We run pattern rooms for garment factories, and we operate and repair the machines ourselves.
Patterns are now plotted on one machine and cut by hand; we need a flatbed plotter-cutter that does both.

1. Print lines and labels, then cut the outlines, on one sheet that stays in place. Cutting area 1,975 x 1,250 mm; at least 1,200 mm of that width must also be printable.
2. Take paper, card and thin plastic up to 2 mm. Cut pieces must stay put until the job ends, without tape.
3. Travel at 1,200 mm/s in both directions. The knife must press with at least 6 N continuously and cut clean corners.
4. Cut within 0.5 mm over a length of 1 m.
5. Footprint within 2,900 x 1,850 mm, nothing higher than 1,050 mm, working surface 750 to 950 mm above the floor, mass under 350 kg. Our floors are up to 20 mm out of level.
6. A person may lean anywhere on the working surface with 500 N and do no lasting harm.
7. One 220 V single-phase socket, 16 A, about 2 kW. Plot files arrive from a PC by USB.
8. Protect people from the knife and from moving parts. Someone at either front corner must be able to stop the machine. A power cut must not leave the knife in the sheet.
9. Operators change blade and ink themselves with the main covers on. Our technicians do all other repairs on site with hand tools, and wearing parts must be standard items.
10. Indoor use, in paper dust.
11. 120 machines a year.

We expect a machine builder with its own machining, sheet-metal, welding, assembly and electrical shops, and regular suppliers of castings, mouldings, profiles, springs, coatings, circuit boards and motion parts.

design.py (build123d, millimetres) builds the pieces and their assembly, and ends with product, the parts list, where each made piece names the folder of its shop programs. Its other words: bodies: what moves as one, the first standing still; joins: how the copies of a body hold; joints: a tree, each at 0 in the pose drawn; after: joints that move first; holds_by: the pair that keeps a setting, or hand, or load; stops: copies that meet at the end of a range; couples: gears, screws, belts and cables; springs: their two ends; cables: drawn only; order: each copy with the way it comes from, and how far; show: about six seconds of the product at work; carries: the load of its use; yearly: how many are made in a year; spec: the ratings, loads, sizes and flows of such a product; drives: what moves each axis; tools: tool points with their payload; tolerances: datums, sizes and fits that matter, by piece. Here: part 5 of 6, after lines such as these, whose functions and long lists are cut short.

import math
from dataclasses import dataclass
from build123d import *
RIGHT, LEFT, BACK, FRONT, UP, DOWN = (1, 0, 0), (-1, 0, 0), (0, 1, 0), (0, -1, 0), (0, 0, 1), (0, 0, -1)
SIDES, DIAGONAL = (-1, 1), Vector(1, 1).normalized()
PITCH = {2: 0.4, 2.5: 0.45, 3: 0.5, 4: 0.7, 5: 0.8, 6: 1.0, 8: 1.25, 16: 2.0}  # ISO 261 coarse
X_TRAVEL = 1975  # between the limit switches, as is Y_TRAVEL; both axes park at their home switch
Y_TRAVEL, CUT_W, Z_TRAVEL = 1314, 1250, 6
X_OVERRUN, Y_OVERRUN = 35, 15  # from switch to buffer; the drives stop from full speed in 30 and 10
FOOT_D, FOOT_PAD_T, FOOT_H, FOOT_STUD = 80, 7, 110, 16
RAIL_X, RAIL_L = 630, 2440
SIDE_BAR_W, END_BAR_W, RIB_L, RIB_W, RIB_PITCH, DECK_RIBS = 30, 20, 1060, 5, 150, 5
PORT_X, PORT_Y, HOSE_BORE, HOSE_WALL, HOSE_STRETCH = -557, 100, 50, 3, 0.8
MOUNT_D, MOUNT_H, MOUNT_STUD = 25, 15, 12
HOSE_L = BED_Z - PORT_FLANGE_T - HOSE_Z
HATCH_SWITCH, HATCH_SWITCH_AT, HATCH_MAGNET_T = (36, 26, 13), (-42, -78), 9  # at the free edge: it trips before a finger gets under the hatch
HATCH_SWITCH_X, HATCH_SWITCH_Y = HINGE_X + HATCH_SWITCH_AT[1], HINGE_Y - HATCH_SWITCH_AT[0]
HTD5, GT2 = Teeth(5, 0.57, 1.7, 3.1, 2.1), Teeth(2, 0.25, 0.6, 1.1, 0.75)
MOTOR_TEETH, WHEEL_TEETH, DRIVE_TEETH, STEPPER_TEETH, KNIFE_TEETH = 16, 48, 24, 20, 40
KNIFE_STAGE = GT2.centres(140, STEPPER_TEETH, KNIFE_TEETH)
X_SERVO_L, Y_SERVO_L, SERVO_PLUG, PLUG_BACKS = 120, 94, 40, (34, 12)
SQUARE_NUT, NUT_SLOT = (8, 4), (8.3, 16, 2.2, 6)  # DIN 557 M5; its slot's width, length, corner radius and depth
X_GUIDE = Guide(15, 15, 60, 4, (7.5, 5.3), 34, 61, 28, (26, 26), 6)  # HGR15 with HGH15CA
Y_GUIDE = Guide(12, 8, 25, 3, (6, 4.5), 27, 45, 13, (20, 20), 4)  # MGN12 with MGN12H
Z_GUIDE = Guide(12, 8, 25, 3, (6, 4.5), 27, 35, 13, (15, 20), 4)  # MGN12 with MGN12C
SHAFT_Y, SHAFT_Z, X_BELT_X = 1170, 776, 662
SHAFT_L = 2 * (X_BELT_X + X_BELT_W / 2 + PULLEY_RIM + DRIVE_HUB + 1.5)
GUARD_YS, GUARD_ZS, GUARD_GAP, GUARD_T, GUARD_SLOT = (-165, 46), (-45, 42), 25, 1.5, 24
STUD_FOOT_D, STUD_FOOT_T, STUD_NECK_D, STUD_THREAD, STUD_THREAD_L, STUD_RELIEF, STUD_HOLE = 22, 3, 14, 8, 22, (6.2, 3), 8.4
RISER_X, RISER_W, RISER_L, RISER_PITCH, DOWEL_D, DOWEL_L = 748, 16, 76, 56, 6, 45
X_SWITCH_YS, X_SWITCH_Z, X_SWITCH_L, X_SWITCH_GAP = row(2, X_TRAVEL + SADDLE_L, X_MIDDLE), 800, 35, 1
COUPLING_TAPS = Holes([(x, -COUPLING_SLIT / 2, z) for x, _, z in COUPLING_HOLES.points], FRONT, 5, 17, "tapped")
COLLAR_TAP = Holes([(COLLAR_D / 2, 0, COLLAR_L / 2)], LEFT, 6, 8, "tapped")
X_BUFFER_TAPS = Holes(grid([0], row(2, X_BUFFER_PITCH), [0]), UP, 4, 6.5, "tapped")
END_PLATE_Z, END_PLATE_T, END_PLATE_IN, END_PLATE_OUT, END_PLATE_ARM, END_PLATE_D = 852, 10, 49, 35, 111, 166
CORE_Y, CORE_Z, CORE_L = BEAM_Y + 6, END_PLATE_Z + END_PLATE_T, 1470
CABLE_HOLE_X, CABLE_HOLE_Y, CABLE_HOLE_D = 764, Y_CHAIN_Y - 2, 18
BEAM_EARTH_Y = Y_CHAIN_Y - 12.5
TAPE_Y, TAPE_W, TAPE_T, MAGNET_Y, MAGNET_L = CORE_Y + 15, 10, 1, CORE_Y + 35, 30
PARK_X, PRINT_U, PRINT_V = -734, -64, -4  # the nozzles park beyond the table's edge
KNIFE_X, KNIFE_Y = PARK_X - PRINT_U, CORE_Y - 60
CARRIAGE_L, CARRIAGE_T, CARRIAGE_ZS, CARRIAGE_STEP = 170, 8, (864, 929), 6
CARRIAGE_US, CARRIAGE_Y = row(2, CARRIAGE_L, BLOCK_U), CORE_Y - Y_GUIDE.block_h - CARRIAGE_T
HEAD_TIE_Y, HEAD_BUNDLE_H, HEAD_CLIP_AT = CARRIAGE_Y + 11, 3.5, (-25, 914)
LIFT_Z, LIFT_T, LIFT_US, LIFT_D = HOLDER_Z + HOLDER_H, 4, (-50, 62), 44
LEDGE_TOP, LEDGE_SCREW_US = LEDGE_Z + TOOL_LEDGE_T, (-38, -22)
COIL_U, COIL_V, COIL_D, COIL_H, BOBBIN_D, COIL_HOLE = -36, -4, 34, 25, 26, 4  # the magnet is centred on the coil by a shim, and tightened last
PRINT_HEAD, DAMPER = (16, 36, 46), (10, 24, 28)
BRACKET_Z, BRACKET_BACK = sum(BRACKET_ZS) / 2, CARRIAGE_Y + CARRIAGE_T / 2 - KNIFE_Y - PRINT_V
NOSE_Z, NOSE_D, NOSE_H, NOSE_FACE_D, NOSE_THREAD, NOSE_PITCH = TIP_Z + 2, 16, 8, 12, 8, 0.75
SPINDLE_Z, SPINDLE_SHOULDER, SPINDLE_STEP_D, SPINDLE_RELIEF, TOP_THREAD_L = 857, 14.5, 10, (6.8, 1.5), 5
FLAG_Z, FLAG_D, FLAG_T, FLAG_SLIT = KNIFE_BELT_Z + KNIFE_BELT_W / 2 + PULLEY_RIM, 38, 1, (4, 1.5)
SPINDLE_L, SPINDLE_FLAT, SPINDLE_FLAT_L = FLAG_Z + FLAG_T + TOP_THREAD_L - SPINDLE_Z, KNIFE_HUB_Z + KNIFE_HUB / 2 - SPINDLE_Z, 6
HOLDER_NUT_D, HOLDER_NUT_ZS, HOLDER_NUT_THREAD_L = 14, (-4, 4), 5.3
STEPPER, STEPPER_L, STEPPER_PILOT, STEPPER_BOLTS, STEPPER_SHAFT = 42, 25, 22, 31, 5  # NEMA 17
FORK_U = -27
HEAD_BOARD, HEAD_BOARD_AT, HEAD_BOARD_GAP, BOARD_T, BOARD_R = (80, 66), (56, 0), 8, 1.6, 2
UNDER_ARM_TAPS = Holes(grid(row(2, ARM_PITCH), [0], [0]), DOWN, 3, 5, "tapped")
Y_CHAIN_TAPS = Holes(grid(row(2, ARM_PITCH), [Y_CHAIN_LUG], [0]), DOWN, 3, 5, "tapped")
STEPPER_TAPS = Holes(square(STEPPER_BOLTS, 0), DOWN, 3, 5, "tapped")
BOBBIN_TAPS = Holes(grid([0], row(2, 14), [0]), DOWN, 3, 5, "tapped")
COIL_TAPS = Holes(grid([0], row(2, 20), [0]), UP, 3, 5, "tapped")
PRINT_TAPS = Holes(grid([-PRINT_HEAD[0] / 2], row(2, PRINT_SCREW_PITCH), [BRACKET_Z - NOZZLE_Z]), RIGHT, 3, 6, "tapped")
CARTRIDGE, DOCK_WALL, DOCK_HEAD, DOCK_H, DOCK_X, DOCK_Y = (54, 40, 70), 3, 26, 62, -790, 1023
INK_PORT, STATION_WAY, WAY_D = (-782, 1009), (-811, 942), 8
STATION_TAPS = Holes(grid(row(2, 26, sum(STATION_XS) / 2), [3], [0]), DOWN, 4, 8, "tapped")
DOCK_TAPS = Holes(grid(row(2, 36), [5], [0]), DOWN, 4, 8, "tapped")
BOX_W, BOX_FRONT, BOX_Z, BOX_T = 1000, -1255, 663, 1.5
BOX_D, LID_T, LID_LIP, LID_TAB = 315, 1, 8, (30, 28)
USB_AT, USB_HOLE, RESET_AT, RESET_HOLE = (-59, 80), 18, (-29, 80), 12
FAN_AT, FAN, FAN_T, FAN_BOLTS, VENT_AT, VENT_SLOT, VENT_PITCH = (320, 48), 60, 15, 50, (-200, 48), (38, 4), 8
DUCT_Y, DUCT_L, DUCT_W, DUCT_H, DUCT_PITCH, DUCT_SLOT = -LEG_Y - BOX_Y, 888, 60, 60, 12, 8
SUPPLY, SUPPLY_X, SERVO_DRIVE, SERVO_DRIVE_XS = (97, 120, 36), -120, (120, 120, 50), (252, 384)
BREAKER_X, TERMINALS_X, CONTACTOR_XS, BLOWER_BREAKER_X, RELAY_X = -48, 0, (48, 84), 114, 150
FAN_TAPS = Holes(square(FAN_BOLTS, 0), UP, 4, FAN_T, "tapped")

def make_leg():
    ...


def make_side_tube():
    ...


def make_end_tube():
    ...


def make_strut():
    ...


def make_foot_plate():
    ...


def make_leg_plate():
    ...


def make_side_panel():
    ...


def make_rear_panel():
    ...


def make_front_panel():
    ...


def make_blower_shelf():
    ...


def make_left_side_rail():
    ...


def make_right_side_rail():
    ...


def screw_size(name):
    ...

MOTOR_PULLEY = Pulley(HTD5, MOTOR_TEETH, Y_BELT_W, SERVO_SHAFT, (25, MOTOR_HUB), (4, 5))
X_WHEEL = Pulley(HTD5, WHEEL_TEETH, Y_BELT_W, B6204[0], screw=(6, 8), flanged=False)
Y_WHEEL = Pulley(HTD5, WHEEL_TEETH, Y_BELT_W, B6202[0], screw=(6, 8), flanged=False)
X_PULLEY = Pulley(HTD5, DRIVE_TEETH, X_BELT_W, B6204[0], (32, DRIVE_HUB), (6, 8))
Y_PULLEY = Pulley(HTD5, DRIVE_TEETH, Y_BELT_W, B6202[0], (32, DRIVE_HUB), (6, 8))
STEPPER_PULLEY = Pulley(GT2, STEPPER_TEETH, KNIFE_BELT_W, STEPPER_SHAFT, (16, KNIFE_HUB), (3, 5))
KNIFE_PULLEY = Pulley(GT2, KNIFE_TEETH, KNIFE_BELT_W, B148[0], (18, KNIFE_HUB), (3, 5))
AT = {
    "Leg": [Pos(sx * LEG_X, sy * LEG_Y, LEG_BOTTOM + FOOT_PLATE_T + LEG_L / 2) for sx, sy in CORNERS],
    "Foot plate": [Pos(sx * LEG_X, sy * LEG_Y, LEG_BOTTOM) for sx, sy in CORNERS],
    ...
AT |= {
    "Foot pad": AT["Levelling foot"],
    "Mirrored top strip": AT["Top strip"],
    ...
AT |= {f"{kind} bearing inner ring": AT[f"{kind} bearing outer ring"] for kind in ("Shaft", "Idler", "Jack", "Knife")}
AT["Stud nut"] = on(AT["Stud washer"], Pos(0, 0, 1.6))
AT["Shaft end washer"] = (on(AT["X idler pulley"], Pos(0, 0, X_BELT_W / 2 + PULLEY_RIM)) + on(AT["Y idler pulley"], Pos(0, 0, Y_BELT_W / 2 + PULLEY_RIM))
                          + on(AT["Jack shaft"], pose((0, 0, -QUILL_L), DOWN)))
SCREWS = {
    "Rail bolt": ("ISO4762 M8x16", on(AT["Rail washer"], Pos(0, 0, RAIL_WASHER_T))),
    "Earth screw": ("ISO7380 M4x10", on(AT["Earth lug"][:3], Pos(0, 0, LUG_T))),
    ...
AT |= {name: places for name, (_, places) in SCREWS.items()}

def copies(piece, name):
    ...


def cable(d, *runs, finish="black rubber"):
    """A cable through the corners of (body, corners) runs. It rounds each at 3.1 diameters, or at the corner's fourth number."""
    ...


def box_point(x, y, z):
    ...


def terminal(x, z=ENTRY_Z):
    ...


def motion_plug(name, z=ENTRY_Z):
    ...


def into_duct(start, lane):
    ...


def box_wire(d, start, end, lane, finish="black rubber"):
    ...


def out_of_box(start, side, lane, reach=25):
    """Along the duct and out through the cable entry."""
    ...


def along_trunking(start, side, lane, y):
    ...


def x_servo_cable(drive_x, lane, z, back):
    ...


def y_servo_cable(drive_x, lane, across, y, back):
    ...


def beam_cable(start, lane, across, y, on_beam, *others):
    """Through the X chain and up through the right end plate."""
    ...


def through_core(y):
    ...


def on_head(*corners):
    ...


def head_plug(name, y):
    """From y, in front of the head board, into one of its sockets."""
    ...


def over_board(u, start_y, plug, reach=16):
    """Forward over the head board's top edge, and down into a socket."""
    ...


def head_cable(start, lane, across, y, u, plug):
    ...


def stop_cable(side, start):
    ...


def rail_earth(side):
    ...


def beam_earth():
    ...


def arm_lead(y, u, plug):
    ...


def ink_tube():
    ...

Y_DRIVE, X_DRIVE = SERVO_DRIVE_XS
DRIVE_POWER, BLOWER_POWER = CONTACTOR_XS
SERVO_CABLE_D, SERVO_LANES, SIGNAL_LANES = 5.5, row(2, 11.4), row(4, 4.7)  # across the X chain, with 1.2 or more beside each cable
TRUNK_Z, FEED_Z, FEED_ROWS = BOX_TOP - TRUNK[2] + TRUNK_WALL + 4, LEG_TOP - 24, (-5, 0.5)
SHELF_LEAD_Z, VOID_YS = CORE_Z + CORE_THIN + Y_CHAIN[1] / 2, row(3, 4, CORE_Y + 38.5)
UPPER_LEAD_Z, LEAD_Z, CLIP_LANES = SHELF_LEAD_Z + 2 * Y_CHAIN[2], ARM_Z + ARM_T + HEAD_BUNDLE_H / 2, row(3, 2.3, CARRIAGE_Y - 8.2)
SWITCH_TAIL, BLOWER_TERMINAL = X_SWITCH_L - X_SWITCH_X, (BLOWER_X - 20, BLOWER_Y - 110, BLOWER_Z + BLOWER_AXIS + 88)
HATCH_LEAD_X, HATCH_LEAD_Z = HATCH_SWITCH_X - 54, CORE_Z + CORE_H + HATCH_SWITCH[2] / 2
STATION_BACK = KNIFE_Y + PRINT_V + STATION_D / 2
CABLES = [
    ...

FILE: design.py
    box_wire(3, terminal(SUPPLY_X - 24, 28), terminal(RELAY_X - 6, 28), -14, "red rubber"),
    box_wire(3, terminal(RELAY_X - 18, 50), terminal(DRIVE_POWER, 50), -22),
    box_wire(3, terminal(RELAY_X + 6, 28), terminal(X_DRIVE - 24, 28), -14),  # the drives' stop inputs
    box_wire(3, terminal(RELAY_X + 18, 28), terminal(Y_DRIVE - 24, 28), -20),
    box_wire(3, terminal(RELAY_X - 6, 58), motion_plug("safe", 60), -14),
    box_wire(3, terminal(BLOWER_POWER, 54), motion_plug("blower", 54), -8),
    box_wire(4, motion_plug("x drive", 50), terminal(X_DRIVE - 12, 50), 8, "grey rubber"),
    box_wire(4, motion_plug("y drive", 50), terminal(Y_DRIVE - 12, 50), 2, "grey rubber"),
    box_wire(3, motion_plug("fan", 64), [box_point(FAN_AT[0] + 28, BOX_D / 2 - BOX_T - FAN_T, 64)], 14),
    cable(3, ("frame", into_duct(motion_plug("usb", 66) + terminal(-28 * DUCT_PITCH, 66), -24) + [box_point(BOX_W / 2 - 46, DUCT_Y - 24, 66)] + [box_point(BOX_W / 2 - x, *USB_AT) for x in (46, 20)])),
    cable(3, ("frame", into_duct(terminal(RELAY_X - 18, 58), -4) + [box_point(BOX_W / 2 - 40, DUCT_Y - 4, 58)] + [box_point(BOX_W / 2 - x, *RESET_AT) for x in (40, 20)])),
    stop_cable(-1, terminal(RELAY_X + 18)),
    stop_cable(1, terminal(RELAY_X - 18)),
    cable(3, ("frame", out_of_box(motion_plug("limit"), -1, -14, 75) + [(x, X_SWITCH_YS[0], X_SWITCH_Z) for x in (-BOX_W / 2 - 75, SWITCH_TAIL)])),
    cable(3, ("frame", along_trunking(motion_plug("home"), -1, 0, X_SWITCH_YS[1]) + [(SWITCH_TAIL + x, X_SWITCH_YS[1], X_SWITCH_Z) for x in (25, 0)])),
    cable(7, ("frame", along_trunking(terminal(BLOWER_POWER + 12), -1, -7, 40) + [(BLOWER_TERMINAL[0], PORT_Y + 50, z) for z in (TRUNK_Z, BLOWER_TERMINAL[2])] + [BLOWER_TERMINAL])),
    x_servo_cable(X_DRIVE + 36, 21, SHAFT_Z, PLUG_BACKS[0]),
    x_servo_cable(X_DRIVE + 12, 8, SHAFT_Z + 7, PLUG_BACKS[1]),
    y_servo_cable(Y_DRIVE + 36, 22, SERVO_LANES[0], BEAM_EARTH_Y - 12.5, PLUG_BACKS[0]),
    y_servo_cable(Y_DRIVE + 12, 10, SERVO_LANES[1], BEAM_EARTH_Y - 5.5, PLUG_BACKS[1]),
    beam_cable(motion_plug("station"), 4, SIGNAL_LANES[0], CABLE_HOLE_Y - 6, through_core(VOID_YS[1])
               + [(x, INK_PORT[1] + 8, SHELF_LEAD_Z) for x in (INK_PORT[0] + 12, STATION_WAY[0])] + [(*STATION_WAY, SHELF_LEAD_Z)] + [(STATION_WAY[0], y, END_PLATE_Z - 20) for y in (STATION_WAY[1], STATION_BACK)]),
    beam_cable(terminal(RELAY_X - 6), -1, SIGNAL_LANES[1], CABLE_HOLE_Y - 2, through_core(VOID_YS[2])
               + [(-RISER_X - 3, VOID_YS[2], SHELF_LEAD_Z)] + [(x, VOID_YS[2], HATCH_LEAD_Z) for x in (HATCH_LEAD_X, HATCH_SWITCH_X - HATCH_SWITCH[1] / 2)]),
    head_cable(terminal(RELAY_X + 6), -6, SIGNAL_LANES[2], CABLE_HOLE_Y + 1.8, 84, "supply"),
    head_cable(motion_plug("link"), -11, SIGNAL_LANES[3], CABLE_HOLE_Y + 6.5, 88.5, "link"),
    arm_lead(TAPE_Y, 74, "strip"),
    arm_lead(MAGNET_Y, 78, "limit"),
    cable(2, ("carriage", on_head(*[(COIL_U - 8, y, LEDGE_TOP + 12) for y in (KNIFE_Y + COIL_V + 15, CLIP_LANES[0])], *[(u, CLIP_LANES[0], HEAD_CLIP_AT[1] - 2) for u in (COIL_U - 8, -8)], (8, CLIP_LANES[0], LEAD_Z))
              + over_board(22, CLIP_LANES[0], "coil", 15))),
    cable(2, ("knife slide", on_head((FORK_U - 4, KNIFE_Y, FLAG_Z + 2))),
          ("carriage", on_head((FORK_U - 20, KNIFE_Y, FLAG_Z + 2), *[(u, CLIP_LANES[1], HEAD_CLIP_AT[1] + 2) for u in (FORK_U - 20, -11)], (5, CLIP_LANES[1], LEAD_Z)) + over_board(35, CLIP_LANES[1], "home"))),
    cable(3, ("knife slide", on_head((KNIFE_STAGE + STEPPER / 2, KNIFE_Y - 12, LIFT_Z - STEPPER_L + 6))), ("carriage", head_plug("stepper", KNIFE_Y - 12))),
    cable(3, ("carriage", on_head(*[(PRINT_U, y, BRACKET_Z + 4) for y in (KNIFE_Y + PRINT_V + PRINT_HEAD[1] / 2, CLIP_LANES[2])], *[(u, CLIP_LANES[2], HEAD_CLIP_AT[1] - 5) for u in (PRINT_U + 12, -10)],
                                  *[(u, CARRIAGE_Y - 3, HEAD_CLIP_AT[1] - 5) for u in (10, 93)]) + over_board(93, CARRIAGE_Y - 3, "print", 12)), finish="white plastic"),
    ink_tube(),
    cable(3, ("beam", [(DOCK_X + 15, y, END_PLATE_Z - 40) for y in (STATION_BACK, DOCK_Y - CARTRIDGE[1] / 2 - DOCK_WALL)]), finish="clear"),  # from the purge pump to the cartridge's waste chamber
    rail_earth(-1),
    rail_earth(1),
    beam_earth(),
]


# ======== The product

STEEL, SHEET_STEEL, SHAFT_STEEL, STAINLESS = "mild steel S235", "steel DC01", "steel C45", "stainless steel 303"
AL_SHEET, AL_PLATE, AL_PROFILE = "aluminium 5052-H32", "aluminium 6061-T6", "aluminium 6063-T6"
WHITE, SLATE, BLACK, BRIGHT, ZINC = "#c9ccc9 paint", "#454a58 paint", "#17181b paint", "aluminium", "zinc steel"
ANODISED = "black anodised"
FOOT = "levelling foot 80, M16, with rubber pad"
BLOWER = "side-channel blower 220 V 1100 W with thermal cut-out, filter, relief valve and silencer"
X_SERVO = "AC servo motor 60 mm, 220 V 400 W, 1.27 N m, 3000 rpm, with 17-bit encoder"
Y_SERVO = "AC servo motor 60 mm, 220 V 200 W, 0.64 N m, 3000 rpm, with 17-bit encoder"
KNIFE_STEPPER = "stepper motor NEMA 17 x 25, 0.16 N m, 0.7 A"
KNIFE_BEARING = "shielded ball bearing MR148ZZ, 8 x 14 x 4"
VOICE_COIL = "voice coil actuator 34 mm, 24 V, 12 N, 30 N peak, with Hall position encoder"
INK = "ink cartridge 110 ml with waste chamber, and its latching dock"
PRINTER = "piezo inkjet print head with driver and ink damper, 128 nozzles, 24 V"
STATION = "capping station with sprung lip cap of 5.5 mm stroke, solenoid 24 V 3 W, 5 N, and peristaltic purge pump 24 V 5 W"
HINGE = "torque hinge 70 long, 0.15 N m, with a stop at 110 degrees"


def male(d, z0, z1, pitch=0):
    return {"male": True, "d": d, "pitch": pitch or PITCH[d], "from": [0, 0, z0], "to": [0, 0, z1]}


def female(d, z0, z1, pitch=0):
    return male(d, z0, z1, pitch) | {"male": False}


def tapped(holes):
    return [{"male": False, "d": holes.d, "pitch": holes.pitch, "from": p, "to": list(Vector(p) + Vector(holes.along) * holes.depth)} for p in holes.points]


def made(folder, material, finish, threads=()):
    return {"folder": folder, "material": material, "finish": finish} | ({"threads": threads} if threads else {})


def bought(name, material, finish, grams, *threads):
    return {"bought": name, "material": material, "finish": finish, "grams": grams} | ({"threads": threads} if threads else {})


def bought_pulley(profile, size):
    return {"bought": f"pulley {profile}, {size.teeth} teeth, belt {size.belt}, bore {size.bore}", "material": "aluminium", "finish": BRIGHT, "threads": tapped(size.tap())}


PIECES = {
    "Leg": made("leg", STEEL, WHITE),
    "Foot plate": made("foot_plate", STEEL, WHITE),
    "Leg plate": made("leg_plate", STEEL, WHITE),
    "Side tube": made("side_tube", STEEL, WHITE),
    "End tube": made("end_tube", STEEL, WHITE),
    "Strut": made("strut", STEEL, WHITE),
    "Side panel": made("side_panel", SHEET_STEEL, WHITE),
    "Rear panel": made("rear_panel", SHEET_STEEL, WHITE),
    "Front panel": made("front_panel", SHEET_STEEL, WHITE),
    "Blower shelf": made("blower_shelf", STEEL, WHITE),
    "Left side rail": made("left_side_rail", AL_PROFILE, ANODISED),
    "Right side rail": made("right_side_rail", AL_PROFILE, ANODISED),
    "Cross member": made("cross_member", STEEL, BLACK),
    "Cross tab": made("cross_tab", STEEL, BLACK),
    "Top strip": made("top_strip", AL_SHEET, SLATE),
    "Mirrored top strip": made("mirrored_top_strip", AL_SHEET, SLATE),
    "Trim bearer": made("trim_bearer", AL_PROFILE, BRIGHT),
    "End trim": made("end_trim", AL_SHEET, SLATE),
    "Front corner cap": made("front_corner_cap", "ABS", "black plastic"),
    "Rear corner cap": made("rear_corner_cap", "ABS", "black plastic"),
    "Chamber floor": made("chamber_floor", AL_SHEET, BRIGHT),
    "Chamber side bar": made("chamber_side_bar", AL_PROFILE, BRIGHT),
    "Chamber end bar": made("chamber_end_bar", AL_PROFILE, BRIGHT),
    "Chamber rib": made("chamber_rib", AL_PROFILE, BRIGHT),
    "Deck rib": made("deck_rib", AL_PROFILE, BRIGHT),
    "Deck panel": made("deck_panel", AL_SHEET, BRIGHT),
    "Felt mat": made("felt_mat", "felt", "#4b4644 felt"),
    "Suction port": made("suction_port", AL_PLATE, BRIGHT),
    "Cross shaft": made("cross_shaft", SHAFT_STEEL, "steel"),
    "Extension shaft": made("extension_shaft", SHAFT_STEEL, "steel"),
    "Bearing housing": made("bearing_housing", AL_PLATE, BRIGHT),
    "X motor plate": made("x_motor_plate", AL_PLATE, BRIGHT),
    "Belt guard": made("belt_guard", "galvanised steel DX51D", ZINC),
    "Shaft guard": made("shaft_guard", "galvanised steel DX51D", ZINC),
    "Tension plate": made("tension_plate", STEEL, ZINC),
    "X idler stud": made("x_idler_stud", SHAFT_STEEL, "blackened steel", [male(STUD_THREAD, -STUD_THREAD_L, -STUD_RELIEF[1])]),
    "Jack block": made("jack_block", STEEL, ZINC),
    "X stop angle": made("x_stop_angle", STEEL, ZINC),
    "X idler spacer": made("x_idler_spacer", STAINLESS, "stainless steel"),
    "Left saddle": made("left_saddle", AL_PROFILE, ANODISED),
    "Right saddle": made("right_saddle", AL_PROFILE, ANODISED),
    "Riser": made("riser", AL_PLATE, BRIGHT),
    "Left end plate": made("left_end_plate", AL_PLATE, ANODISED),
    "Right end plate": made("right_end_plate", AL_PLATE, ANODISED),
    "Beam core": made("beam_core", AL_PROFILE, ANODISED),
    "Y stop angle": made("y_stop_angle", STEEL, ZINC),
    "Jack shaft housing": made("jack_shaft_housing", AL_PLATE, BRIGHT),
    "Jack shaft": made("jack_shaft", SHAFT_STEEL, "blackened steel"),
    "Y idler stud": made("y_idler_stud", SHAFT_STEEL, "blackened steel", [male(STUD_THREAD, -STUD_THREAD_L, -STUD_RELIEF[1])]),
    "Y idler spacer": made("y_idler_spacer", STAINLESS, "stainless steel"),
    "Jack shaft spacer": made("jack_shaft_spacer", STAINLESS, "stainless steel"),
    "Cover post": made("cover_post", AL_PLATE, BRIGHT),
    "Beam cover": made("beam_cover", AL_SHEET, WHITE),
    "Beam end cover": made("beam_end_cover", AL_SHEET, WHITE),
    "Hatch": made("hatch", AL_SHEET, WHITE),
    "Finger guard": made("finger_guard", AL_SHEET, ANODISED),
    "Carriage plate": made("carriage_plate", AL_PLATE, BRIGHT),
    "Belt pad": made("belt_pad", AL_PLATE, BRIGHT),
    "Chain arm": made("chain_arm", SHEET_STEEL, ZINC),
    "Tool ledge": made("tool_ledge", AL_PLATE, BRIGHT),
    "Print head bracket": made("print_head_bracket", AL_SHEET, BRIGHT),
    "Stop pillar": made("stop_pillar", STAINLESS, "stainless steel"),
    "Lift spring": made("lift_spring", "stainless steel 304", "stainless steel"),
    "Knife housing": made("knife_housing", AL_PLATE, BRIGHT),
    "Bearing spacer": made("bearing_spacer", AL_PLATE, BRIGHT),
    "Lift plate": made("lift_plate", AL_PLATE, BRIGHT),
    "Knife spindle": made("knife_spindle", STAINLESS, "stainless steel", [male(NOSE_THREAD, *span, NOSE_PITCH) for span in ((0, SPINDLE_SHOULDER - SPINDLE_RELIEF[1]), (SPINDLE_L - TOP_THREAD_L, SPINDLE_L))]),
    "Blade holder": made("blade_holder", STAINLESS, "stainless steel"),
    "Holder nut": made("holder_nut", "brass C360", "brass", [female(NOSE_THREAD, HOLDER_NUT_ZS[0], HOLDER_NUT_ZS[0] + HOLDER_NUT_THREAD_L, NOSE_PITCH)]),
    "Depth nose": made("depth_nose", "brass C360", "brass", [female(NOSE_THREAD, 0, NOSE_H, NOSE_PITCH)]),
    "Spindle sleeve": made("spindle_sleeve", STAINLESS, "stainless steel"),
    "Home disc": made("home_disc", "stainless steel 304", "stainless steel"),
    "Head board": made("head_board", "FR4", "green plastic"),
    "Control box": made("control_box", SHEET_STEEL, SLATE),
    "Box lid": made("box_lid", "galvanised steel DX51D", ZINC),
    "Box hanger": made("box_hanger", AL_PROFILE, BRIGHT),
    "Backplate": made("backplate", "galvanised steel DX51D", ZINC),
    "Motion board": made("motion_board", "FR4", "green plastic"),
    "Levelling foot": bought(FOOT, "steel", "chrome", 420, male(FOOT_STUD, 36, FOOT_H)),
    "Foot pad": bought(FOOT, "rubber", "black rubber", 40),
    "Foot lock nut": {"bought": "ISO4035 M16"},
    "Rubber mount": bought("rubber mount 25 x 15 with two M6 studs", "rubber NR", "black rubber", 25, male(6, -MOUNT_STUD, 0), male(6, MOUNT_H, MOUNT_H + MOUNT_STUD)),
    "Mount nut": {"bought": "ISO7040 M6"},
    "Blower": bought(BLOWER, "aluminium", "dark grey paint", 16000),
    "Air filter": bought(BLOWER, "steel", "black paint", 1300),
    "Silencer": bought(BLOWER, "steel", "black paint", 450),
    "Relief valve": bought(BLOWER, "aluminium", BRIGHT, 180),
    "Suction hose": bought("suction hose with wire helix, 50 bore", "rubber EPDM", "#3c3e3a rubber", 280),
    "Hose clamp": bought("worm-drive hose clip 40-60, DIN 3017", "stainless steel", "stainless steel", 30),
    "Cap insert": {"bought": "INSERT M4x8"},
    "Stop button": bought("emergency stop button 22 mm, latching, 2 NC contacts, 24 V 2 A", "plastic", "#d0201a plastic", 35, male(22, -12, 0, 1)),
    "Stop button nut": bought("panel nut M22 x 1", "plastic", "black plastic", 2, female(22, 0, 5, 1)),
    "Cable clip": bought("self-adhesive cable clip", "PA6", "black plastic", 3),
    "Cable tie": bought("cable tie 2.5 wide", "PA6", "black plastic", 0.3),
    "Head cable tie": bought("cable tie 2.5 wide, 150 long", "PA6", "black plastic", 0.4),
    "Cable trunking": bought("cable trunking 60 x 22 with cover", "PVC", "black plastic", 350),
    "Feed grommet": bought("split grommet for a 26 hole", "rubber EPDM", "black rubber", 2),
    "Rail grommet": bought("grommet for an 8 hole", "rubber EPDM", "black rubber", 0.7),
    "Core grommet": bought("grommet for an 8 hole in a 3 wall", "rubber EPDM", "black rubber", 0.4),
    "Rail washer": bought("serrated contact washer 8.2 x 16", "steel", ZINC, 1.6),
    "Earth lug": bought("ring terminal 4.3 with toothed lock washer", "brass", "brass", 0.5),
    "Rivet nut": bought("knurled blind rivet nut M5, flush head", "steel", ZINC, 1.5, female(5, 0, 10)),
    "Shaft coupling": bought("rigid slit clamp coupling, bore 20, 42 x 65", "steel", "blackened steel", 500, *tapped(COUPLING_TAPS)),
    "Shaft collar": bought("shaft collar DIN 705 A 20", "steel", "blackened steel", 52, *tapped(COLLAR_TAP)),
    "X guide rail": bought("profile rail HGR15, size 15, hardened and ground", "steel", "steel", 3230),
    "X guide block": bought("sealed ball guide block HGH15CA, size 15", "steel", "steel", 180, *tapped(X_GUIDE.taps())),
    "Y guide rail": bought("profile rail MGN12 x 1395, size 12, hardened and ground", "steel", "steel", 905),
    "Y guide block": bought("sealed ball guide block MGN12H, size 12", "steel", "steel", 54, *tapped(Y_GUIDE.taps())),
    "Z guide rail": bought("profile rail MGN12 x 45, size 12, hardened and ground", "steel", "steel", 29),
    "Z guide block": bought("sealed ball guide block MGN12C, size 12", "steel", "steel", 34, *tapped(Z_GUIDE.taps())),
    "X servo": bought(X_SERVO, "aluminium", "black paint", 1320),
    "X servo rotor": bought(X_SERVO, "steel", "steel", 80),
    "Y servo": bought(Y_SERVO, "aluminium", "black paint", 870),
    "Y servo rotor": bought(Y_SERVO, "steel", "steel", 80),
    "Knife stepper": bought(KNIFE_STEPPER, "steel", "black paint", 157, *tapped(STEPPER_TAPS)),
    "Knife stepper rotor": bought(KNIFE_STEPPER, "steel", "steel", 6),
    "Voice coil magnet": bought(VOICE_COIL, "steel", "steel", 125, *tapped(COIL_TAPS)),
    "Voice coil": bought(VOICE_COIL, "copper", "copper", 28, *tapped(BOBBIN_TAPS)),
    "Motor pulley": bought_pulley("HTD 5M", MOTOR_PULLEY),
    "X reduction pulley": bought_pulley("HTD 5M", X_WHEEL),
    "Y reduction pulley": bought_pulley("HTD 5M", Y_WHEEL),
    "X drive pulley": bought_pulley("HTD 5M", X_PULLEY),
    "Y drive pulley": bought_pulley("HTD 5M", Y_PULLEY),
    "Stepper pulley": bought_pulley("GT2", STEPPER_PULLEY),
    "Knife pulley": bought_pulley("GT2", KNIFE_PULLEY),
    "X idler pulley": bought("idler pulley HTD 5M, 24 teeth, belt 25, for two 6000 bearings", "aluminium", BRIGHT, 42),
    "Y idler pulley": bought("idler pulley HTD 5M, 24 teeth, belt 15, for two 6000 bearings", "aluminium", BRIGHT, 27),
    "X reduction belt": bought("toothed belt HTD 5M, 375 long, 15 wide", "rubber CR", "black rubber", 22),
    "Y reduction belt": bought("toothed belt HTD 5M, 300 long, 15 wide", "rubber CR", "black rubber", 18),
    "X belt": bought("toothed belt HTD 5M, steel cord, 25 wide", "TPU", "white rubber", 570),
    "Y belt": bought("toothed belt HTD 5M, steel cord, 15 wide", "TPU", "white rubber", 230),
    "Knife belt": bought("toothed belt GT2, 140 long, 6 wide", "rubber CR", "black rubber", 1),
    "X belt clamp": bought("clamp plate for HTD 5M, 25 wide", "aluminium", BRIGHT, 50),
    "Y belt clamp": bought("clamp plate for HTD 5M, 15 wide", "aluminium", BRIGHT, 20),
    "Shaft bearing outer ring": {"bought": "BEARING 6204"},

    "Shaft bearing inner ring": {"bought": "BEARING 6204"},
    "Idler bearing outer ring": {"bought": "BEARING 6000"},
    "Idler bearing inner ring": {"bought": "BEARING 6000"},
    "Jack bearing outer ring": {"bought": "BEARING 6202"},
    "Jack bearing inner ring": {"bought": "BEARING 6202"},
    "Knife bearing outer ring": bought(KNIFE_BEARING, "steel", "steel", 1.5),
    "Knife bearing inner ring": bought(KNIFE_BEARING, "steel", "steel", 0.7),
    "Servo nut": {"bought": "ISO7040 M5"},
    "Y servo nut": bought("square nut M5, DIN 557", "steel", ZINC, 1.4, female(5, 0, SQUARE_NUT[1])),
    "Float washer": {"bought": "ISO7089 M6"},
    "Lift dowel": {"bought": "ISO2338 3x10"},
    "Holder pin": {"bought": "ISO2338 2x6"},
    "Holder clip": {"bought": "DIN6799 3.2"},
    "X buffer": bought("rubber block buffer 15 x 40 x 20 with two M4 inserts", "rubber NR", "black rubber", 22, *tapped(X_BUFFER_TAPS)),
    "Stud washer": {"bought": "ISO7089 M8"},
    "Stud nut": {"bought": "ISO7040 M8"},
    "Shaft end washer": bought("extra wide washer M5, ISO 7094", "steel", ZINC, 3.6),
    "Dowel": {"bought": "ISO2338 6x45"},
    "Buffer": bought("polyurethane buffer 15 x 12, 90 Shore A, with M4 stud", "TPU", "black rubber", 6, male(4, -6, 0)),
    "X limit switch": bought("inductive home and limit switch M8 x 1, 24 V, NPN, 2 mm on all metals", "stainless steel", "stainless steel", 12, male(8, 0, X_SWITCH_L, 1)),
    "Limit switch nut": {"bought": "ISO4035 M8x1"},
    "X cable chain": bought("cable chain 15 x 20, R38, with opening cross bars, shelves and fixed end", "PA6", "black plastic", 330),
    "X chain bracket": bought("moving end bracket for cable chain 15 x 20", "PA6", "black plastic", 8),
    "Y cable chain": bought("cable chain 7 x 15, R28, with opening cross bars and fixed end", "PA6", "black plastic", 108),
    "Y chain bracket": bought("moving end bracket for cable chain 7 x 15, with brass inserts", "PA6", "black plastic", 5, *tapped(Y_CHAIN_TAPS)),
    "Encoder strip": bought("self-adhesive magnetic scale tape, 10 wide", "rubber", "black rubber", 50),
    "Encoder reader": bought("magnetic linear encoder head, 5 V, 5 um", "aluminium", "black paint", 5, *tapped(UNDER_ARM_TAPS)),
    "Limit magnet": bought("self-adhesive block magnet 30 x 10 x 1", "steel", "chrome", 2.3),
    "Y limit switch": bought("Hall home and limit switch, 5 V", "aluminium", "blue paint", 5, *tapped(UNDER_ARM_TAPS)),
    "Knife home switch": bought("slotted optical home switch, 5 V", "plastic", "black plastic", 3),
    "Blade": bought("tangential knife blade, hardened and ground, carbide-tipped, shank 3 x 40, 60 degrees", "steel", "steel", 2),
    "Nose lock nut": {"bought": "ISO4035 M8x0.75"},
    "Stop washer": {"bought": "ISO7089 M3"},
    "Stop nut": {"bought": "ISO10511 M3"},
    "Print head": bought(PRINTER, "plastic", "black plastic", 30, *tapped(PRINT_TAPS)),
    "Ink damper": bought(PRINTER, "plastic", "white plastic", 6),
    "Capping station": bought(STATION, "plastic", "black plastic", 140, *tapped(STATION_TAPS)),
    "Nozzle cap": bought(STATION, "rubber EPDM", "black rubber", 4),
    "Fixed hinge leaf": bought(HINGE, "stainless steel", "stainless steel", 14),
    "Moving hinge leaf": bought(HINGE, "stainless steel", "stainless steel", 12),
    "Hatch switch": bought("coded magnetic safety switch, two contacts, 24 V, on within 5 mm and off beyond 15", "plastic", "red plastic", 20),
    "Hatch magnet": bought("coded magnet for the safety switch", "plastic", "red plastic", 10),
    "Ink dock": bought(INK, "plastic", "black plastic", 55, *tapped(DOCK_TAPS)),
    "Ink cartridge": bought(INK, "plastic", "blue plastic", 150),
    "Guard spacer": bought("hexagon spacer M4 x 25, male and female", "brass", "brass", 9, male(4, -8, 0), female(4, GUARD_GAP - 8, GUARD_GAP)),
    "Board spacer": bought("hexagon spacer M3 x 8, male and female", "brass", "brass", 1.5, male(3, -6, 0), female(3, 2, HEAD_BOARD_GAP)),
    "Clinch nut": {"bought": "CLINCH M4"},
    "Box nut": {"bought": "CLINCH M4"},
    "Backplate standoff": {"bought": "STANDOFF M4x8"},
    "Board standoff": {"bought": "STANDOFF M3x8"},
    "Earth stud": {"bought": "STUD M4x12"},
    "Earth nut": {"bought": "ISO10511 M4"},
    "Power supply": bought("power supply 220 V to 24 V, 150 W", "aluminium", BRIGHT, 420),
    "Servo drive": bought("AC servo amplifier 220 V, 400 W, 8.4 A peak, step and direction, with stop input, braking resistor and dynamic brake", "aluminium", "black paint", 800),
    "DIN rail": bought("DIN rail 35 x 7.5, EN 60715", "steel", ZINC, 85),
    "Circuit breaker": bought("circuit breaker C16 with 30 mA residual current trip, two poles, 220 V", "plastic", "white plastic", 220),
    "Blower breaker": bought("circuit breaker D10, one pole and neutral, 220 V", "plastic", "white plastic", 130),
    "Terminal block": bought("distribution terminal block L, N, PE, 32 A", "plastic", "grey plastic", 110),
    "Contactor": bought("contactor 25 A, 220 V, coil 24 V", "plastic", "white plastic", 230),
    "Safety relay": bought("safety relay 24 V, three instant and two delayed contacts of 6 A, manual reset", "plastic", "yellow plastic", 210),
    "Wire duct": bought("slotted wiring duct 60 x 60", "PVC", "grey plastic", 300),
    "Main switch": bought("rocker switch 22 x 30, two poles, 250 V 16 A", "PA6", "#b0182a plastic", 15),
    "Mains inlet": bought("mains inlet IEC C20 with line filter, 250 V 16 A", "PA6", "black plastic", 110),
    "Cooling fan": bought("fan 60 x 15, 24 V 2 W", "plastic", "black plastic", 45, *tapped(FAN_TAPS)),
    "USB socket": bought("USB-B panel socket M18", "brass", "chrome", 18, male(USB_HOLE, -20, 0, 1)),
    "USB socket nut": bought("panel nut M18 x 1", "brass", "chrome", 4, female(USB_HOLE, 0, 3, 1)),
    "Reset button": bought("push button 12 mm, 24 V", "brass", "chrome", 10, male(RESET_HOLE, -20, 0, 1)),
    "Reset button nut": bought("panel nut M12 x 1", "brass", "chrome", 2, female(RESET_HOLE, 0, 3, 1)),
    "Cable entry": bought("split cable entry frame with grommet inserts and cable clamps", "PA6", "black plastic", 40),
} | {name: {"bought": size} for name, (size, _) in SCREWS.items()}


def some(name, *numbers):
    """These copies of a piece, or all of them."""
    return [f"{name}-{k}" for k in numbers or range(1, len(AT[name]) + 1)]


def every(*names):
    return [copy for name in names for copy in some(name)]


def joined(how, first, *others):
    return [[first, other, how] for other in others]


def paired(how, firsts, seconds):
    return [[a, b, how] for a, b in zip(firsts, seconds)]


def twice(names):
    return [name for name in names for _ in SIDES]


BODIES = {
    "frame": [],
    "beam": every(
        "X guide block", "Left saddle", "Right saddle", "Cable tie", "Saddle screw", "X belt clamp", "X clamp screw", "X chain bracket", "Chain bracket screw", "Riser", "Dowel", "Riser screw",
        "Left end plate", "Right end plate", "Beam core", "Core grommet", "Core screw", "Y guide rail", "Y guide screw", "Y stop angle", "Y stop screw", "Encoder strip", "Limit magnet",
        "Jack shaft housing", "Jack housing screw", "Jack bearing outer ring", "Y servo", "Y reduction belt", "Y belt", "Y idler stud", "Y idler spacer", "Y cable chain",
        "Y servo screw", "Y servo nut", "Buffer", "Float washer", "Float screw", "Capping station", "Ink dock", "Ink cartridge", "Ink unit screw", "Hatch switch", "Hatch switch screw",
        "Cover post", "Post screw", "Beam cover", "Cover screw", "Beam end cover", "End cover screw", "Finger guard", "Finger guard screw", "Fixed hinge leaf")
    + some("Clinch nut")[:11] + some("Hinge screw", 1, 2) + some("Jack block screw", 5, 6) + some("Chain screw", 3, 4) + some("Idler bearing inner ring", 5, 6)
    + ["Jack block-3", "Jack screw-3", "Stud washer-3", "Stud nut-3", "Shaft end washer-3", "Shaft end screw-3", "Earth lug-3", "Earth screw-3"],
    "hatch": every("Hatch", "Moving hinge leaf", "Hatch magnet") + some("Clinch nut", 12, 13) + some("Hinge screw", 3, 4),
    "cap": ["Nozzle cap-1"],
    "carriage": every(
        "Y guide block", "Carriage plate", "Carriage screw", "Belt pad", "Y belt clamp", "Y clamp screw", "Chain arm", "Arm screw", "Encoder reader", "Y limit switch",
        "Y chain bracket", "Reader screw", "Z guide rail", "Z guide screw", "Tool ledge", "Ledge screw", "Voice coil magnet", "Coil screw", "Stop pillar", "Lift spring",
        "Stop washer", "Stop nut", "Print head", "Ink damper", "Print head bracket", "Print head screw", "Board spacer", "Head board", "Head cable tie")
    + some("Board screw", 1, 2, 3, 4) + ["Cable clip-3"],
    "knife slide": every(
        "Z guide block", "Knife housing", "Knife housing screw", "Knife bearing outer ring", "Bearing spacer", "Lift plate", "Lift dowel", "Lift plate screw", "Voice coil", "Knife stepper",
        "Knife motor screw", "Knife belt", "Knife home switch", "Home switch screw"),
    "knife": every(
        "Knife spindle", "Knife bearing inner ring", "Spindle sleeve", "Knife pulley", "Home disc", "Depth nose", "Nose lock nut",
        "Blade", "Blade holder", "Blade set screw", "Holder pin", "Holder nut", "Holder clip") + ["Knife set screw-1"],
    "C rotor": ["Knife stepper rotor-1", "Stepper pulley-1", "Knife set screw-2"],
    "cross shaft": every(
        "Cross shaft", "Extension shaft", "Shaft coupling", "Coupling screw", "Shaft collar", "Collar set screw", "Shaft bearing inner ring",
        "X reduction pulley", "X drive pulley") + some("Pulley set screw", 1, 2, 3),
    "X rotor": ["X servo rotor-1", "Motor pulley-1", "Motor set screw-1"],
    "left X idler": ["X idler pulley-1"] + some("Idler bearing outer ring", 1, 2),
    "right X idler": ["X idler pulley-2"] + some("Idler bearing outer ring", 3, 4),
    "jack shaft": every("Jack shaft", "Jack shaft spacer", "Jack bearing inner ring", "Y reduction pulley", "Y drive pulley") + some("Pulley set screw", 4, 5) + ["Shaft end washer-4", "Shaft end screw-4"],
    "Y rotor": ["Y servo rotor-1", "Motor pulley-2", "Motor set screw-2"],
    "Y idler": ["Y idler pulley-1"] + some("Idler bearing outer ring", 5, 6),
}

JOINS = [
    # MIG welds; the panels are stitched from inside
    *paired("weld", some("Foot plate"), some("Leg")),
    *paired("weld", some("Leg plate"), some("Leg")),
    *joined("weld", "Leg-1", "Side tube-1", "Side tube-2", "End tube-1", "Front panel-1"),
    *joined("weld", "Leg-2", "Side tube-1", "Side tube-2", "End tube-2", "End tube-3"),
    *joined("weld", "Leg-3", "Side tube-3", "Side tube-4", "End tube-1", "Front panel-1"),
    *joined("weld", "Leg-4", "Side tube-3", "Side tube-4", "End tube-2", "End tube-3"),
    *paired("weld", twice(some("Strut")), some("Side tube") + some("End tube", 2, 3)),
    *paired("weld", twice(every("Side panel", "Rear panel")) + ["Front panel-1"], some("Side tube") + some("End tube", 2, 3, 1)),
    *joined("weld", "Blower shelf-1", "Side tube-1"),
    *paired("weld", some("Cross tab"), twice(some("Cross member"))),
    # Epoxy in the vacuum bed and under the home disc and the hatch's magnet; tape under the mat's edges, the scale, the clips and the finger guard
    *joined("glue", "Chamber floor-1", *every("Chamber side bar", "Chamber end bar", "Chamber rib", "Deck rib", "Suction port")),
    *[[panel, bar, "glue"] for panel in some("Deck panel") for bar in some("Chamber side bar")],
    *paired("glue", twice(some("Deck panel")), ["Chamber end bar-1"] + twice(some("Chamber rib")) + ["Chamber end bar-2"]),
    *[[rib, f"Deck panel-{k // DECK_RIBS + 1}", "glue"] for k, rib in enumerate(some("Deck rib"))],
    *joined("glue", "Felt mat-1", *some("Deck panel")),
    *joined("glue", "Beam core-1", *every("Encoder strip", "Limit magnet")),
    *joined("glue", "Cross member-5", *some("Cable clip", 1, 2)),
    *joined("glue", "Carriage plate-1", "Cable clip-3"),
    *joined("glue", "Hatch magnet-1", "Hatch-1"),
    *joined("glue", "Finger guard-1", "Beam cover-1"),
    *joined("glue", "Home disc-1", "Knife pulley-1"),
    *joined("tie", "Cable tie-1", "Right saddle-1"),
    *joined("tie", "Head cable tie-1", "Chain arm-1"),
    *paired("press", every("Rail grommet", "Feed grommet", "Core grommet"), ["Left side rail-1", "Right side rail-1", "Right side rail-1", "Beam core-1"]),
    *joined("press", "Suction hose-1", "Air filter-1", "Suction port-1"),  # its rubber is stretched over the spigots
    *joined("clamp", "Suction hose-1", "Hose clamp-1", "Hose clamp-2"),
    *joined("clamp", "Shaft coupling-1", "Cross shaft-1", "Extension shaft-1"),
    *paired("press", some("Shaft bearing outer ring"), some("Bearing housing")),
    *paired("press", some("Idler bearing outer ring"), twice(every("X idler pulley", "Y idler pulley"))),
    *joined("press", "Jack shaft housing-1", *some("Jack bearing outer ring")),
    *joined("press", "Jack shaft-1", *some("Jack bearing inner ring")),
    # Retaining compound: on the cross shaft once it is aligned, and round the knife's bearings while a weight preloads them
    *paired("glue", some("Shaft bearing inner ring"), ["Cross shaft-1", "Cross shaft-1", "Extension shaft-1"]),
    *joined("glue", "Knife housing-1", *some("Knife bearing outer ring")),
    *joined("glue", "Knife spindle-1", *some("Knife bearing inner ring")),
    *paired("press", every("Dowel", "Lift dowel", "Holder pin"), ["Right saddle-1", "Knife housing-1", "Knife housing-1", "Blade holder-1"]),  # m6 in H7
    *paired("press", some("Cap insert"), twice(every("Front corner cap", "Rear corner cap"))),  # knurled, and melted in
    *paired("press", some("Rivet nut"), some("Cross member", 1, 1, 2, 3, 4, 5, 2, 3)),  # upset behind the tube's wall
    # Self-clinching nuts, studs and standoffs; then what clips into the box and onto its rail
    *joined("press", "Box lid-1", *some("Box nut")[:4]),
    *joined("press", "Backplate-1", *some("Box nut")[4:]),
    *paired("press", some("Clinch nut"), ["Beam cover-1"] * 10 + ["Finger guard-1", "Hatch-1", "Hatch-1"]),
    *joined("press", "Control box-1", *every("Backplate standoff", "Earth stud")),
    *joined("press", "Backplate-1", *some("Board standoff")),
    *[[part, "Control box-1", "snap"] for part in every("Main switch", "Mains inlet", "Cable entry")],
    *[[unit, "DIN rail-1", "snap"] for unit in every("Circuit breaker", "Blower breaker", "Terminal block", "Contactor", "Safety relay")],
]


def put(names, way=None, travel=60):
    return {"put": [names] if isinstance(names, str) else names} | ({"from": list(way), "travel": travel} if way else {})


def fit(name, *numbers, travel=0):
    """Steps that bring screws, nuts or washers in along their own axes, one step for each direction."""
    ways = {}
    for copy in some(name, *numbers):
        axis = AT[name][int(copy.rpartition("-")[2]) - 1].z_axis.direction
        ways.setdefault(tuple(round(v, 6) for v in axis), []).append(copy)
    return [put(names, way, travel or (screw_size(SCREWS[name][0])[2] + 8 if name in SCREWS else 25)) for way, names in ways.items()]


def group(name, steps, way, travel):
    return [{"group": name, "steps": steps}, put("@" + name, way, travel)]


def bearing(kind, number, way):
    return put([f"{kind} bearing outer ring-{number}", f"{kind} bearing inner ring-{number}"], way, 30)


def wound(name):
    """A short belt is slipped over its pulleys with the motor slid inward; a long one is threaded, and its clamp is then tightened through the key holes."""
    return {"put": [name], "in_place": "wound"}


def side_frame(k):
    inward = RIGHT if k == 1 else LEFT
    return [
        put(f"Side tube-{2 * k - 1}"), put(f"Leg-{2 * k - 1}", FRONT), put(f"Strut-{k}", UP), put(f"Side tube-{2 * k}", UP), put(f"Leg-{2 * k}", BACK),
        put(f"Side panel-{k}", -Vector(inward)), put(some("Foot plate", 2 * k - 1, 2 * k), DOWN), put(some("Leg plate", 2 * k - 1, 2 * k), UP),
    ]


def servo_with_pulley(axis, k, way):
    return [put(every(f"{axis} servo", f"{axis} servo rotor")), put(f"Motor pulley-{k}", way), *fit("Motor set screw", k)]


def idler_on_stud(pulley, k, way):
    wheel = [put(pulley), bearing("Idler", 2 * k - 1, -Vector(way)), put(pulley.replace("pulley", "spacer"), way), bearing("Idler", 2 * k, way)]
    return [*group(f"idler {k}", wheel, way, 60), *fit("Shaft end washer", k), *fit("Shaft end screw", k)]


def x_side(k):
    """Guide blocks, saddle, idler and tensioner of one side rail."""
    out, inward, four = (LEFT, RIGHT, range(1, 5)) if k == 1 else (RIGHT, LEFT, range(5, 9))
    slide = [put(every("Left saddle", "Right saddle")[k - 1]), put(some("X guide block", 2 * k - 1, 2 * k), inward), *fit("Saddle screw", *range(8 * k - 7, 8 * k + 1)), put(f"X belt clamp-{k}", DOWN), *fit("X clamp screw", *four)]
    if k == 2:
        slide += [put("X chain bracket-1", DOWN), *fit("Chain bracket screw")]
    tensioner = [put(f"Tension plate-{k}"), put(f"X idler stud-{k}", out), *fit("Stud washer", k), *fit("Stud nut", k), *idler_on_stud(f"X idler pulley-{k}", k, out)]
    return [
        *group(f"saddle {k}", slide, FRONT, RAIL_L), *group(f"tensioner {k}", tensioner, inward, 80), *fit("Tension screw", *four),
        put(f"Jack block-{k}", inward), *fit("Jack block screw", 2 * k - 1, 2 * k), *fit("Jack screw", k),
    ]


def x_stop(k, way):
    return [*group(f"X stop {k}", [put(f"X stop angle-{k}"), *fit("X buffer", k), *fit("X buffer screw", 2 * k - 1, 2 * k)], way, 200), *fit("X stop screw", 2 * k - 1, 2 * k, travel=90)]


def cross_member(k):
    return group(f"cross member {k}", [put(f"Cross member-{k}"), put(f"Cross tab-{2 * k - 1}", LEFT), put(f"Cross tab-{2 * k}", RIGHT)], UP, 120)


def housed_bearing(k, way):
    return [put(f"Bearing housing-{k}"), bearing("Shaft", k, way)]


def cap_steps(k):
    front = k < 3
    steps = [put(f"Front corner cap-{k}" if front else f"Rear corner cap-{k - 2}"), *fit("Cap insert", 2 * k - 1, 2 * k)]
    if front:
        inward = AT["Stop button nut"][k - 1].z_axis.direction * 3
        steps += [{"put": [f"Stop button nut-{k}"], "path": [list(inward), [0, 90, 0]]}, *fit("Stop button", k, travel=60)]
    return group(f"cap {k}", steps, FRONT if front else BACK, 100)


CROSS_SHAFT_STEPS = [
    put("X motor plate-1"), *group("middle bearing", housed_bearing(2, LEFT), LEFT, 30), *fit("Housing screw", 5, 6, 7, 8),
    put("Cross shaft-1", LEFT, SHAFT_L), put("X reduction pulley-1", RIGHT, SHAFT_L / 2), *fit("Pulley set screw", 1, travel=40),
    *group("X motor", servo_with_pulley("X", 1, RIGHT), LEFT, 50), *fit("Servo screw"), wound("X reduction belt-1"), *fit("Servo nut"),
    put("Shaft coupling-1", RIGHT), put("Extension shaft-1", RIGHT), *fit("Coupling screw"), put("Shaft collar-1", LEFT, 120), put("Shaft collar-2", RIGHT, 120), *fit("Collar set screw"),
    *group("left bearing", housed_bearing(1, RIGHT), LEFT, 100), *group("right bearing", housed_bearing(3, LEFT), RIGHT, 100),
    *fit("X drive pulley", travel=60), *fit("Pulley set screw", 2, 3),
]
BED_STEPS = [
    put("Chamber floor-1"), put("Suction port-1", DOWN), put(some("Chamber side bar"), UP), put(every("Chamber end bar", "Chamber rib"), UP),
    put(some("Deck rib"), UP), put(some("Deck panel"), UP),
]
KNIFE_STEPS = [
    put("Knife housing-1"), bearing("Knife", 1, UP), put("Bearing spacer-1", UP), bearing("Knife", 2, UP), put(some("Lift dowel"), UP), put("Lift plate-1", UP), *fit("Lift plate screw"),
    put("Knife spindle-1", DOWN, 80), put("Spindle sleeve-1", UP), put("Knife pulley-1", UP), put(every("Knife stepper", "Knife stepper rotor"), DOWN), put("Stepper pulley-1", UP),
    *fit("Knife set screw"), wound("Knife belt-1"), *fit("Knife motor screw", 1, 2, 3, 4), put("Home disc-1", UP),
    put("Knife home switch-1", LEFT), *fit("Home switch screw"), put("Nose lock nut-1", DOWN), put("Depth nose-1", DOWN),
]
BLADE_STEPS = [put("Blade holder-1"), *fit("Holder pin"), put("Holder nut-1", UP), put("Holder clip-1", FRONT), put("Blade-1", DOWN), *fit("Blade set screw")]
CARRIAGE_STEPS = [
    put("Carriage plate-1"), put(some("Y guide block"), BACK), *fit("Carriage screw"), put("Belt pad-1", BACK), put("Y belt clamp-1", BACK), *fit("Y clamp screw", 2, 4),
    put("Z guide rail-1", FRONT), *fit("Z guide screw"), put("Z guide block-1", UP, 80), put("Tool ledge-1", FRONT), *fit("Ledge screw"), put("Cable clip-3", FRONT),
    put(every("Voice coil magnet", "Voice coil"), UP), put("Stop pillar-1", UP), *fit("Coil screw", 3), put("Lift spring-1", UP),
    *fit("Board spacer"), put("Head board-1", FRONT), *fit("Board screw", 1, 2, 3, 4),
    *group("knife unit", KNIFE_STEPS, UP, 100), *fit("Knife housing screw"), *fit("Knife motor screw", 5, 6), *fit("Stop washer"), *fit("Stop nut"), *fit("Coil screw", 1, 2),
    put("Print head bracket-1", LEFT), *fit("Print head screw", 1, 2), put(every("Print head", "Ink damper"), FRONT), *fit("Print head screw", 3, 4),
]
Y_DRIVE_STEPS = [
    put("Right end plate-1"), put(some("Cover post", 3, 4), UP), *fit("Post screw", 5, 6, 7, 8),
    *group("jack shaft unit", [put("Jack shaft housing-1"), bearing("Jack", 1, DOWN), put("Jack shaft spacer-1", UP, 80), bearing("Jack", 2, UP), put("Jack shaft-1", UP, 90), *fit("Shaft end washer", 4), *fit("Shaft end screw", 4)], DOWN, 90),
    *fit("Jack housing screw"), put("Y reduction pulley-1", UP, 80), put("Y drive pulley-1", UP), *fit("Pulley set screw", 4, 5, travel=40),
    *fit("Y servo nut"), *group("Y motor", servo_with_pulley("Y", 2, UP), DOWN, 120), wound("Y reduction belt-1"), *fit("Y servo screw", travel=110),
    *fit("Earth lug", 3), *fit("Earth screw", 3),
]
Y_IDLER_STEPS = [
    put("Left end plate-1"), put(some("Cover post", 1, 2), UP), *fit("Post screw", 1, 2, 3, 4), put("Jack block-3", UP), *fit("Jack block screw", 5, 6),
    put("Y idler stud-1", UP), *fit("Stud washer", 3), *fit("Stud nut", 3), *fit("Jack screw", 3), *idler_on_stud("Y idler pulley-1", 3, UP),
    put(every("Capping station", "Nozzle cap"), DOWN), put(every("Ink dock", "Ink cartridge"), DOWN), *fit("Ink unit screw"),
]
BEAM_STEPS = [
    put("Beam core-1"), *fit("Core grommet"), put(some("Y guide rail"), FRONT), *fit("Y guide screw"), put(every("Encoder strip", "Limit magnet", "Hatch switch"), UP), *fit("Hatch switch screw"),
    put("Y stop angle-1", FRONT), *fit("Y stop screw", 1, 2), *fit("Buffer", 1), *group("head", CARRIAGE_STEPS, RIGHT, CORE_L + CARRIAGE_L),
    put("Y stop angle-2", FRONT), *fit("Y stop screw", 3, 4), *fit("Buffer", 2),
    *group("Y drive", Y_DRIVE_STEPS, DOWN, 120), *group("Y tensioner", Y_IDLER_STEPS, DOWN, 120), *fit("Core screw"), wound("Y belt-1"), *fit("Y clamp screw", 1, 3, travel=100),
    put("Y cable chain-1", BACK), *fit("Chain screw", 3, 4),
    *group("arm", [put("Chain arm-1"), put(every("Encoder reader", "Y limit switch", "Y chain bracket"), DOWN), *fit("Reader screw")], UP, 40), *fit("Arm screw"),
    {"put": ["Head cable tie-1"], "in_place": "tied"},
]
HATCH_STEPS = [put("Hatch-1"), *fit("Clinch nut", 12, 13), put("Hatch magnet-1", DOWN), put(every("Fixed hinge leaf", "Moving hinge leaf"), UP), *fit("Hinge screw", 3, 4)]
HOOD_STEPS = [
    put("Beam cover-1"), *fit("Clinch nut", *range(1, 11)), *group("finger guard", [put("Finger guard-1"), *fit("Clinch nut", 11)], DOWN, 40), *fit("Finger guard screw"),
    put("Beam end cover-1", LEFT, 120), put("Beam end cover-2", RIGHT, 120), *fit("End cover screw"), *group("hatch lid", HATCH_STEPS, UP, 40), *fit("Hinge screw", 1, 2),
]
BACKPLATE_STEPS = [
    put("Backplate-1"), put(some("Board standoff") + some("Box nut")[4:], UP), put("DIN rail-1", DOWN), *fit("DIN rail screw"),
    put(every("Circuit breaker", "Blower breaker", "Terminal block", "Contactor", "Safety relay"), DOWN),
    put(every("Power supply", "Servo drive", "Wire duct"), DOWN, 100), *fit("Unit screw"), put("Motion board-1", DOWN), *fit("Board screw", *range(5, 11)),
]
BOX_STEPS = [
    put("Control box-1"), put(some("Backplate standoff"), UP), put("Earth stud-1", BACK), *fit("Earth lug", 4), *fit("Earth nut"), put("Cooling fan-1", FRONT), *fit("Fan screw"),
    put("Main switch-1", FRONT), put("Mains inlet-1", BACK), *fit("Cable entry", travel=60),
    put(every("USB socket", "Reset button"), LEFT), *fit("USB socket nut"), *fit("Reset button nut"),
    *group("electrics", BACKPLATE_STEPS, DOWN, 120), *fit("Backplate screw"),
]
ORDER = [
    *side_frame(1), put("Blower shelf-1", RIGHT), put(some("End tube", 1, 2), RIGHT), put("Strut-3", UP), put("End tube-3", UP),
    *group("right side frame", side_frame(2), RIGHT, 100), put("Front panel-1", FRONT), put("Rear panel-1", BACK),
    *[step for k in range(1, 5) for step in group(f"foot {k}", [put([f"Levelling foot-{k}", f"Foot pad-{k}"]), put(f"Foot lock nut-{k}", UP, 70)], DOWN, 60)],
    put(some("Rubber mount"), UP), put(every("Blower", "Air filter", "Relief valve", "Silencer"), UP, 600), *fit("Mount nut"), put("Suction hose-1", UP), put("Hose clamp-1", UP, HOSE_L), put("Hose clamp-2", UP),
    put("Left side rail-1", UP), *fit("Rail washer", 1, 2, 3, 4), *fit("Rail bolt", 1, 2, 3, 4), *[step for k in range(1, 6) for step in cross_member(k)], *fit("Tab screw", *range(1, 21)),
    *group("X drive", CROSS_SHAFT_STEPS, RIGHT, 100), *fit("Housing screw", 1, 2, 3, 4), *fit("Motor plate bolt", travel=60),
    put("Right side rail-1", RIGHT, 120), *fit("Rail washer", 5, 6, 7, 8), *fit("Rail bolt", 5, 6, 7, 8), *fit("Tab screw", *range(21, 41)),
    *fit("Housing screw", 9, 10, 11, 12), put(some("Cable clip", 1, 2), BACK), *fit("Rail grommet"), *fit("Feed grommet"),
    *fit("Guard spacer"), put("Belt guard-1", DOWN, 100), *fit("Guard screw"),
    put(some("X guide rail"), FRONT, RAIL_L), *fit("X guide screw"), *x_stop(2, BACK), *x_stop(4, BACK), put("X cable chain-1", UP, 120), *fit("Chain screw", 1, 2),
    *x_side(1), *x_side(2), *x_stop(1, FRONT), *x_stop(3, FRONT), wound("X belt-1"), wound("X belt-2"),
    *fit("X limit switch"), *fit("Limit switch nut", travel=40), *fit("Earth lug", 1, 2), *fit("Earth screw", 1, 2), put(some("Rivet nut"), DOWN),
    *group("vacuum bed", BED_STEPS, UP, 100), *fit("Bed bolt", travel=90), *fit("Trim bearer"), *fit("Bearer bolt"), put(some("Box hanger"), DOWN),
    *group("control box", BOX_STEPS, DOWN, 110), *fit("Hanger bolt"), put(some("Cable trunking"), DOWN), *fit("Rivet nut screw", travel=120),
    *group("lid", [put("Box lid-1"), *fit("Box nut", 1, 2, 3, 4)], DOWN, 60), *fit("Box screw"),
    put(some("Top strip"), UP), put(some("Mirrored top strip"), UP), *fit("Strip screw"), *[step for k in range(1, 5) for step in cap_steps(k)], *fit("Cap screw"),
    put("End trim-1", FRONT, 100), put("End trim-2", BACK, 100), *fit("Trim screw"), put("Felt mat-1", UP),
    put(some("Dowel"), UP), put(some("Riser"), UP), *group("beam", BEAM_STEPS, UP, 150), *fit("Riser screw"), *fit("Float washer"), *fit("Float screw"),
    {"put": ["Cable tie-1"], "in_place": "tied"}, put("Shaft guard-1", DOWN, 100), *fit("Shaft guard screw"), *group("blade in its holder", BLADE_STEPS, UP, 90),
    *group("hood", HOOD_STEPS, UP, 200), *fit("Cover screw"),
]


def joint(name, kind, parent, body, place, axis, span=None):
    return {"name": name, "type": kind, "on": parent, "moves": body, "at": list(place.position), "axis": axis} | ({"range": span} if span else {})


def wheel(body, parent, place, axis):
    return joint(body, "hinge", parent, body, place, axis)


def belted(follower, driver, follower_pulley, driver_pulley, belt):
    return {"follows": follower, "drive": driver, "between": [follower_pulley, driver_pulley], "belt": belt}


DEGREES_PER_MM = 360 / (DRIVE_TEETH * HTD5.pitch)
X_RANGE, Y_RANGE = [-X_TRAVEL - X_OVERRUN, X_OVERRUN], [-Y_OVERRUN, Y_TRAVEL + Y_OVERRUN]
Y_CUT_START = -KNIFE_X - CUT_W / 2
SPRING_FOOT = AT["Lift spring"][0].position

if __name__ == "__main__":
    assembly = Compound(children=[
        *copies(make_leg(), "Leg"),  # Leg
        *copies(make_foot_plate(), "Foot plate"),  # Foot plate
        *copies(make_leg_plate(), "Leg plate"),  # Leg plate
        *copies(make_side_tube(), "Side tube"),  # Side tube
        *copies(make_end_tube(), "End tube"),  # End tube
        *copies(make_strut(), "Strut"),  # Strut
        *copies(make_side_panel(), "Side panel"),  # Side panel
        *copies(make_rear_panel(), "Rear panel"),  # Rear panel
        *copies(make_front_panel(), "Front panel"),  # Front panel
        *copies(make_blower_shelf(), "Blower shelf"),  # Blower shelf
        *copies(make_left_side_rail(), "Left side rail"),  # Left side rail
        *copies(make_right_side_rail(), "Right side rail"),  # Right side rail
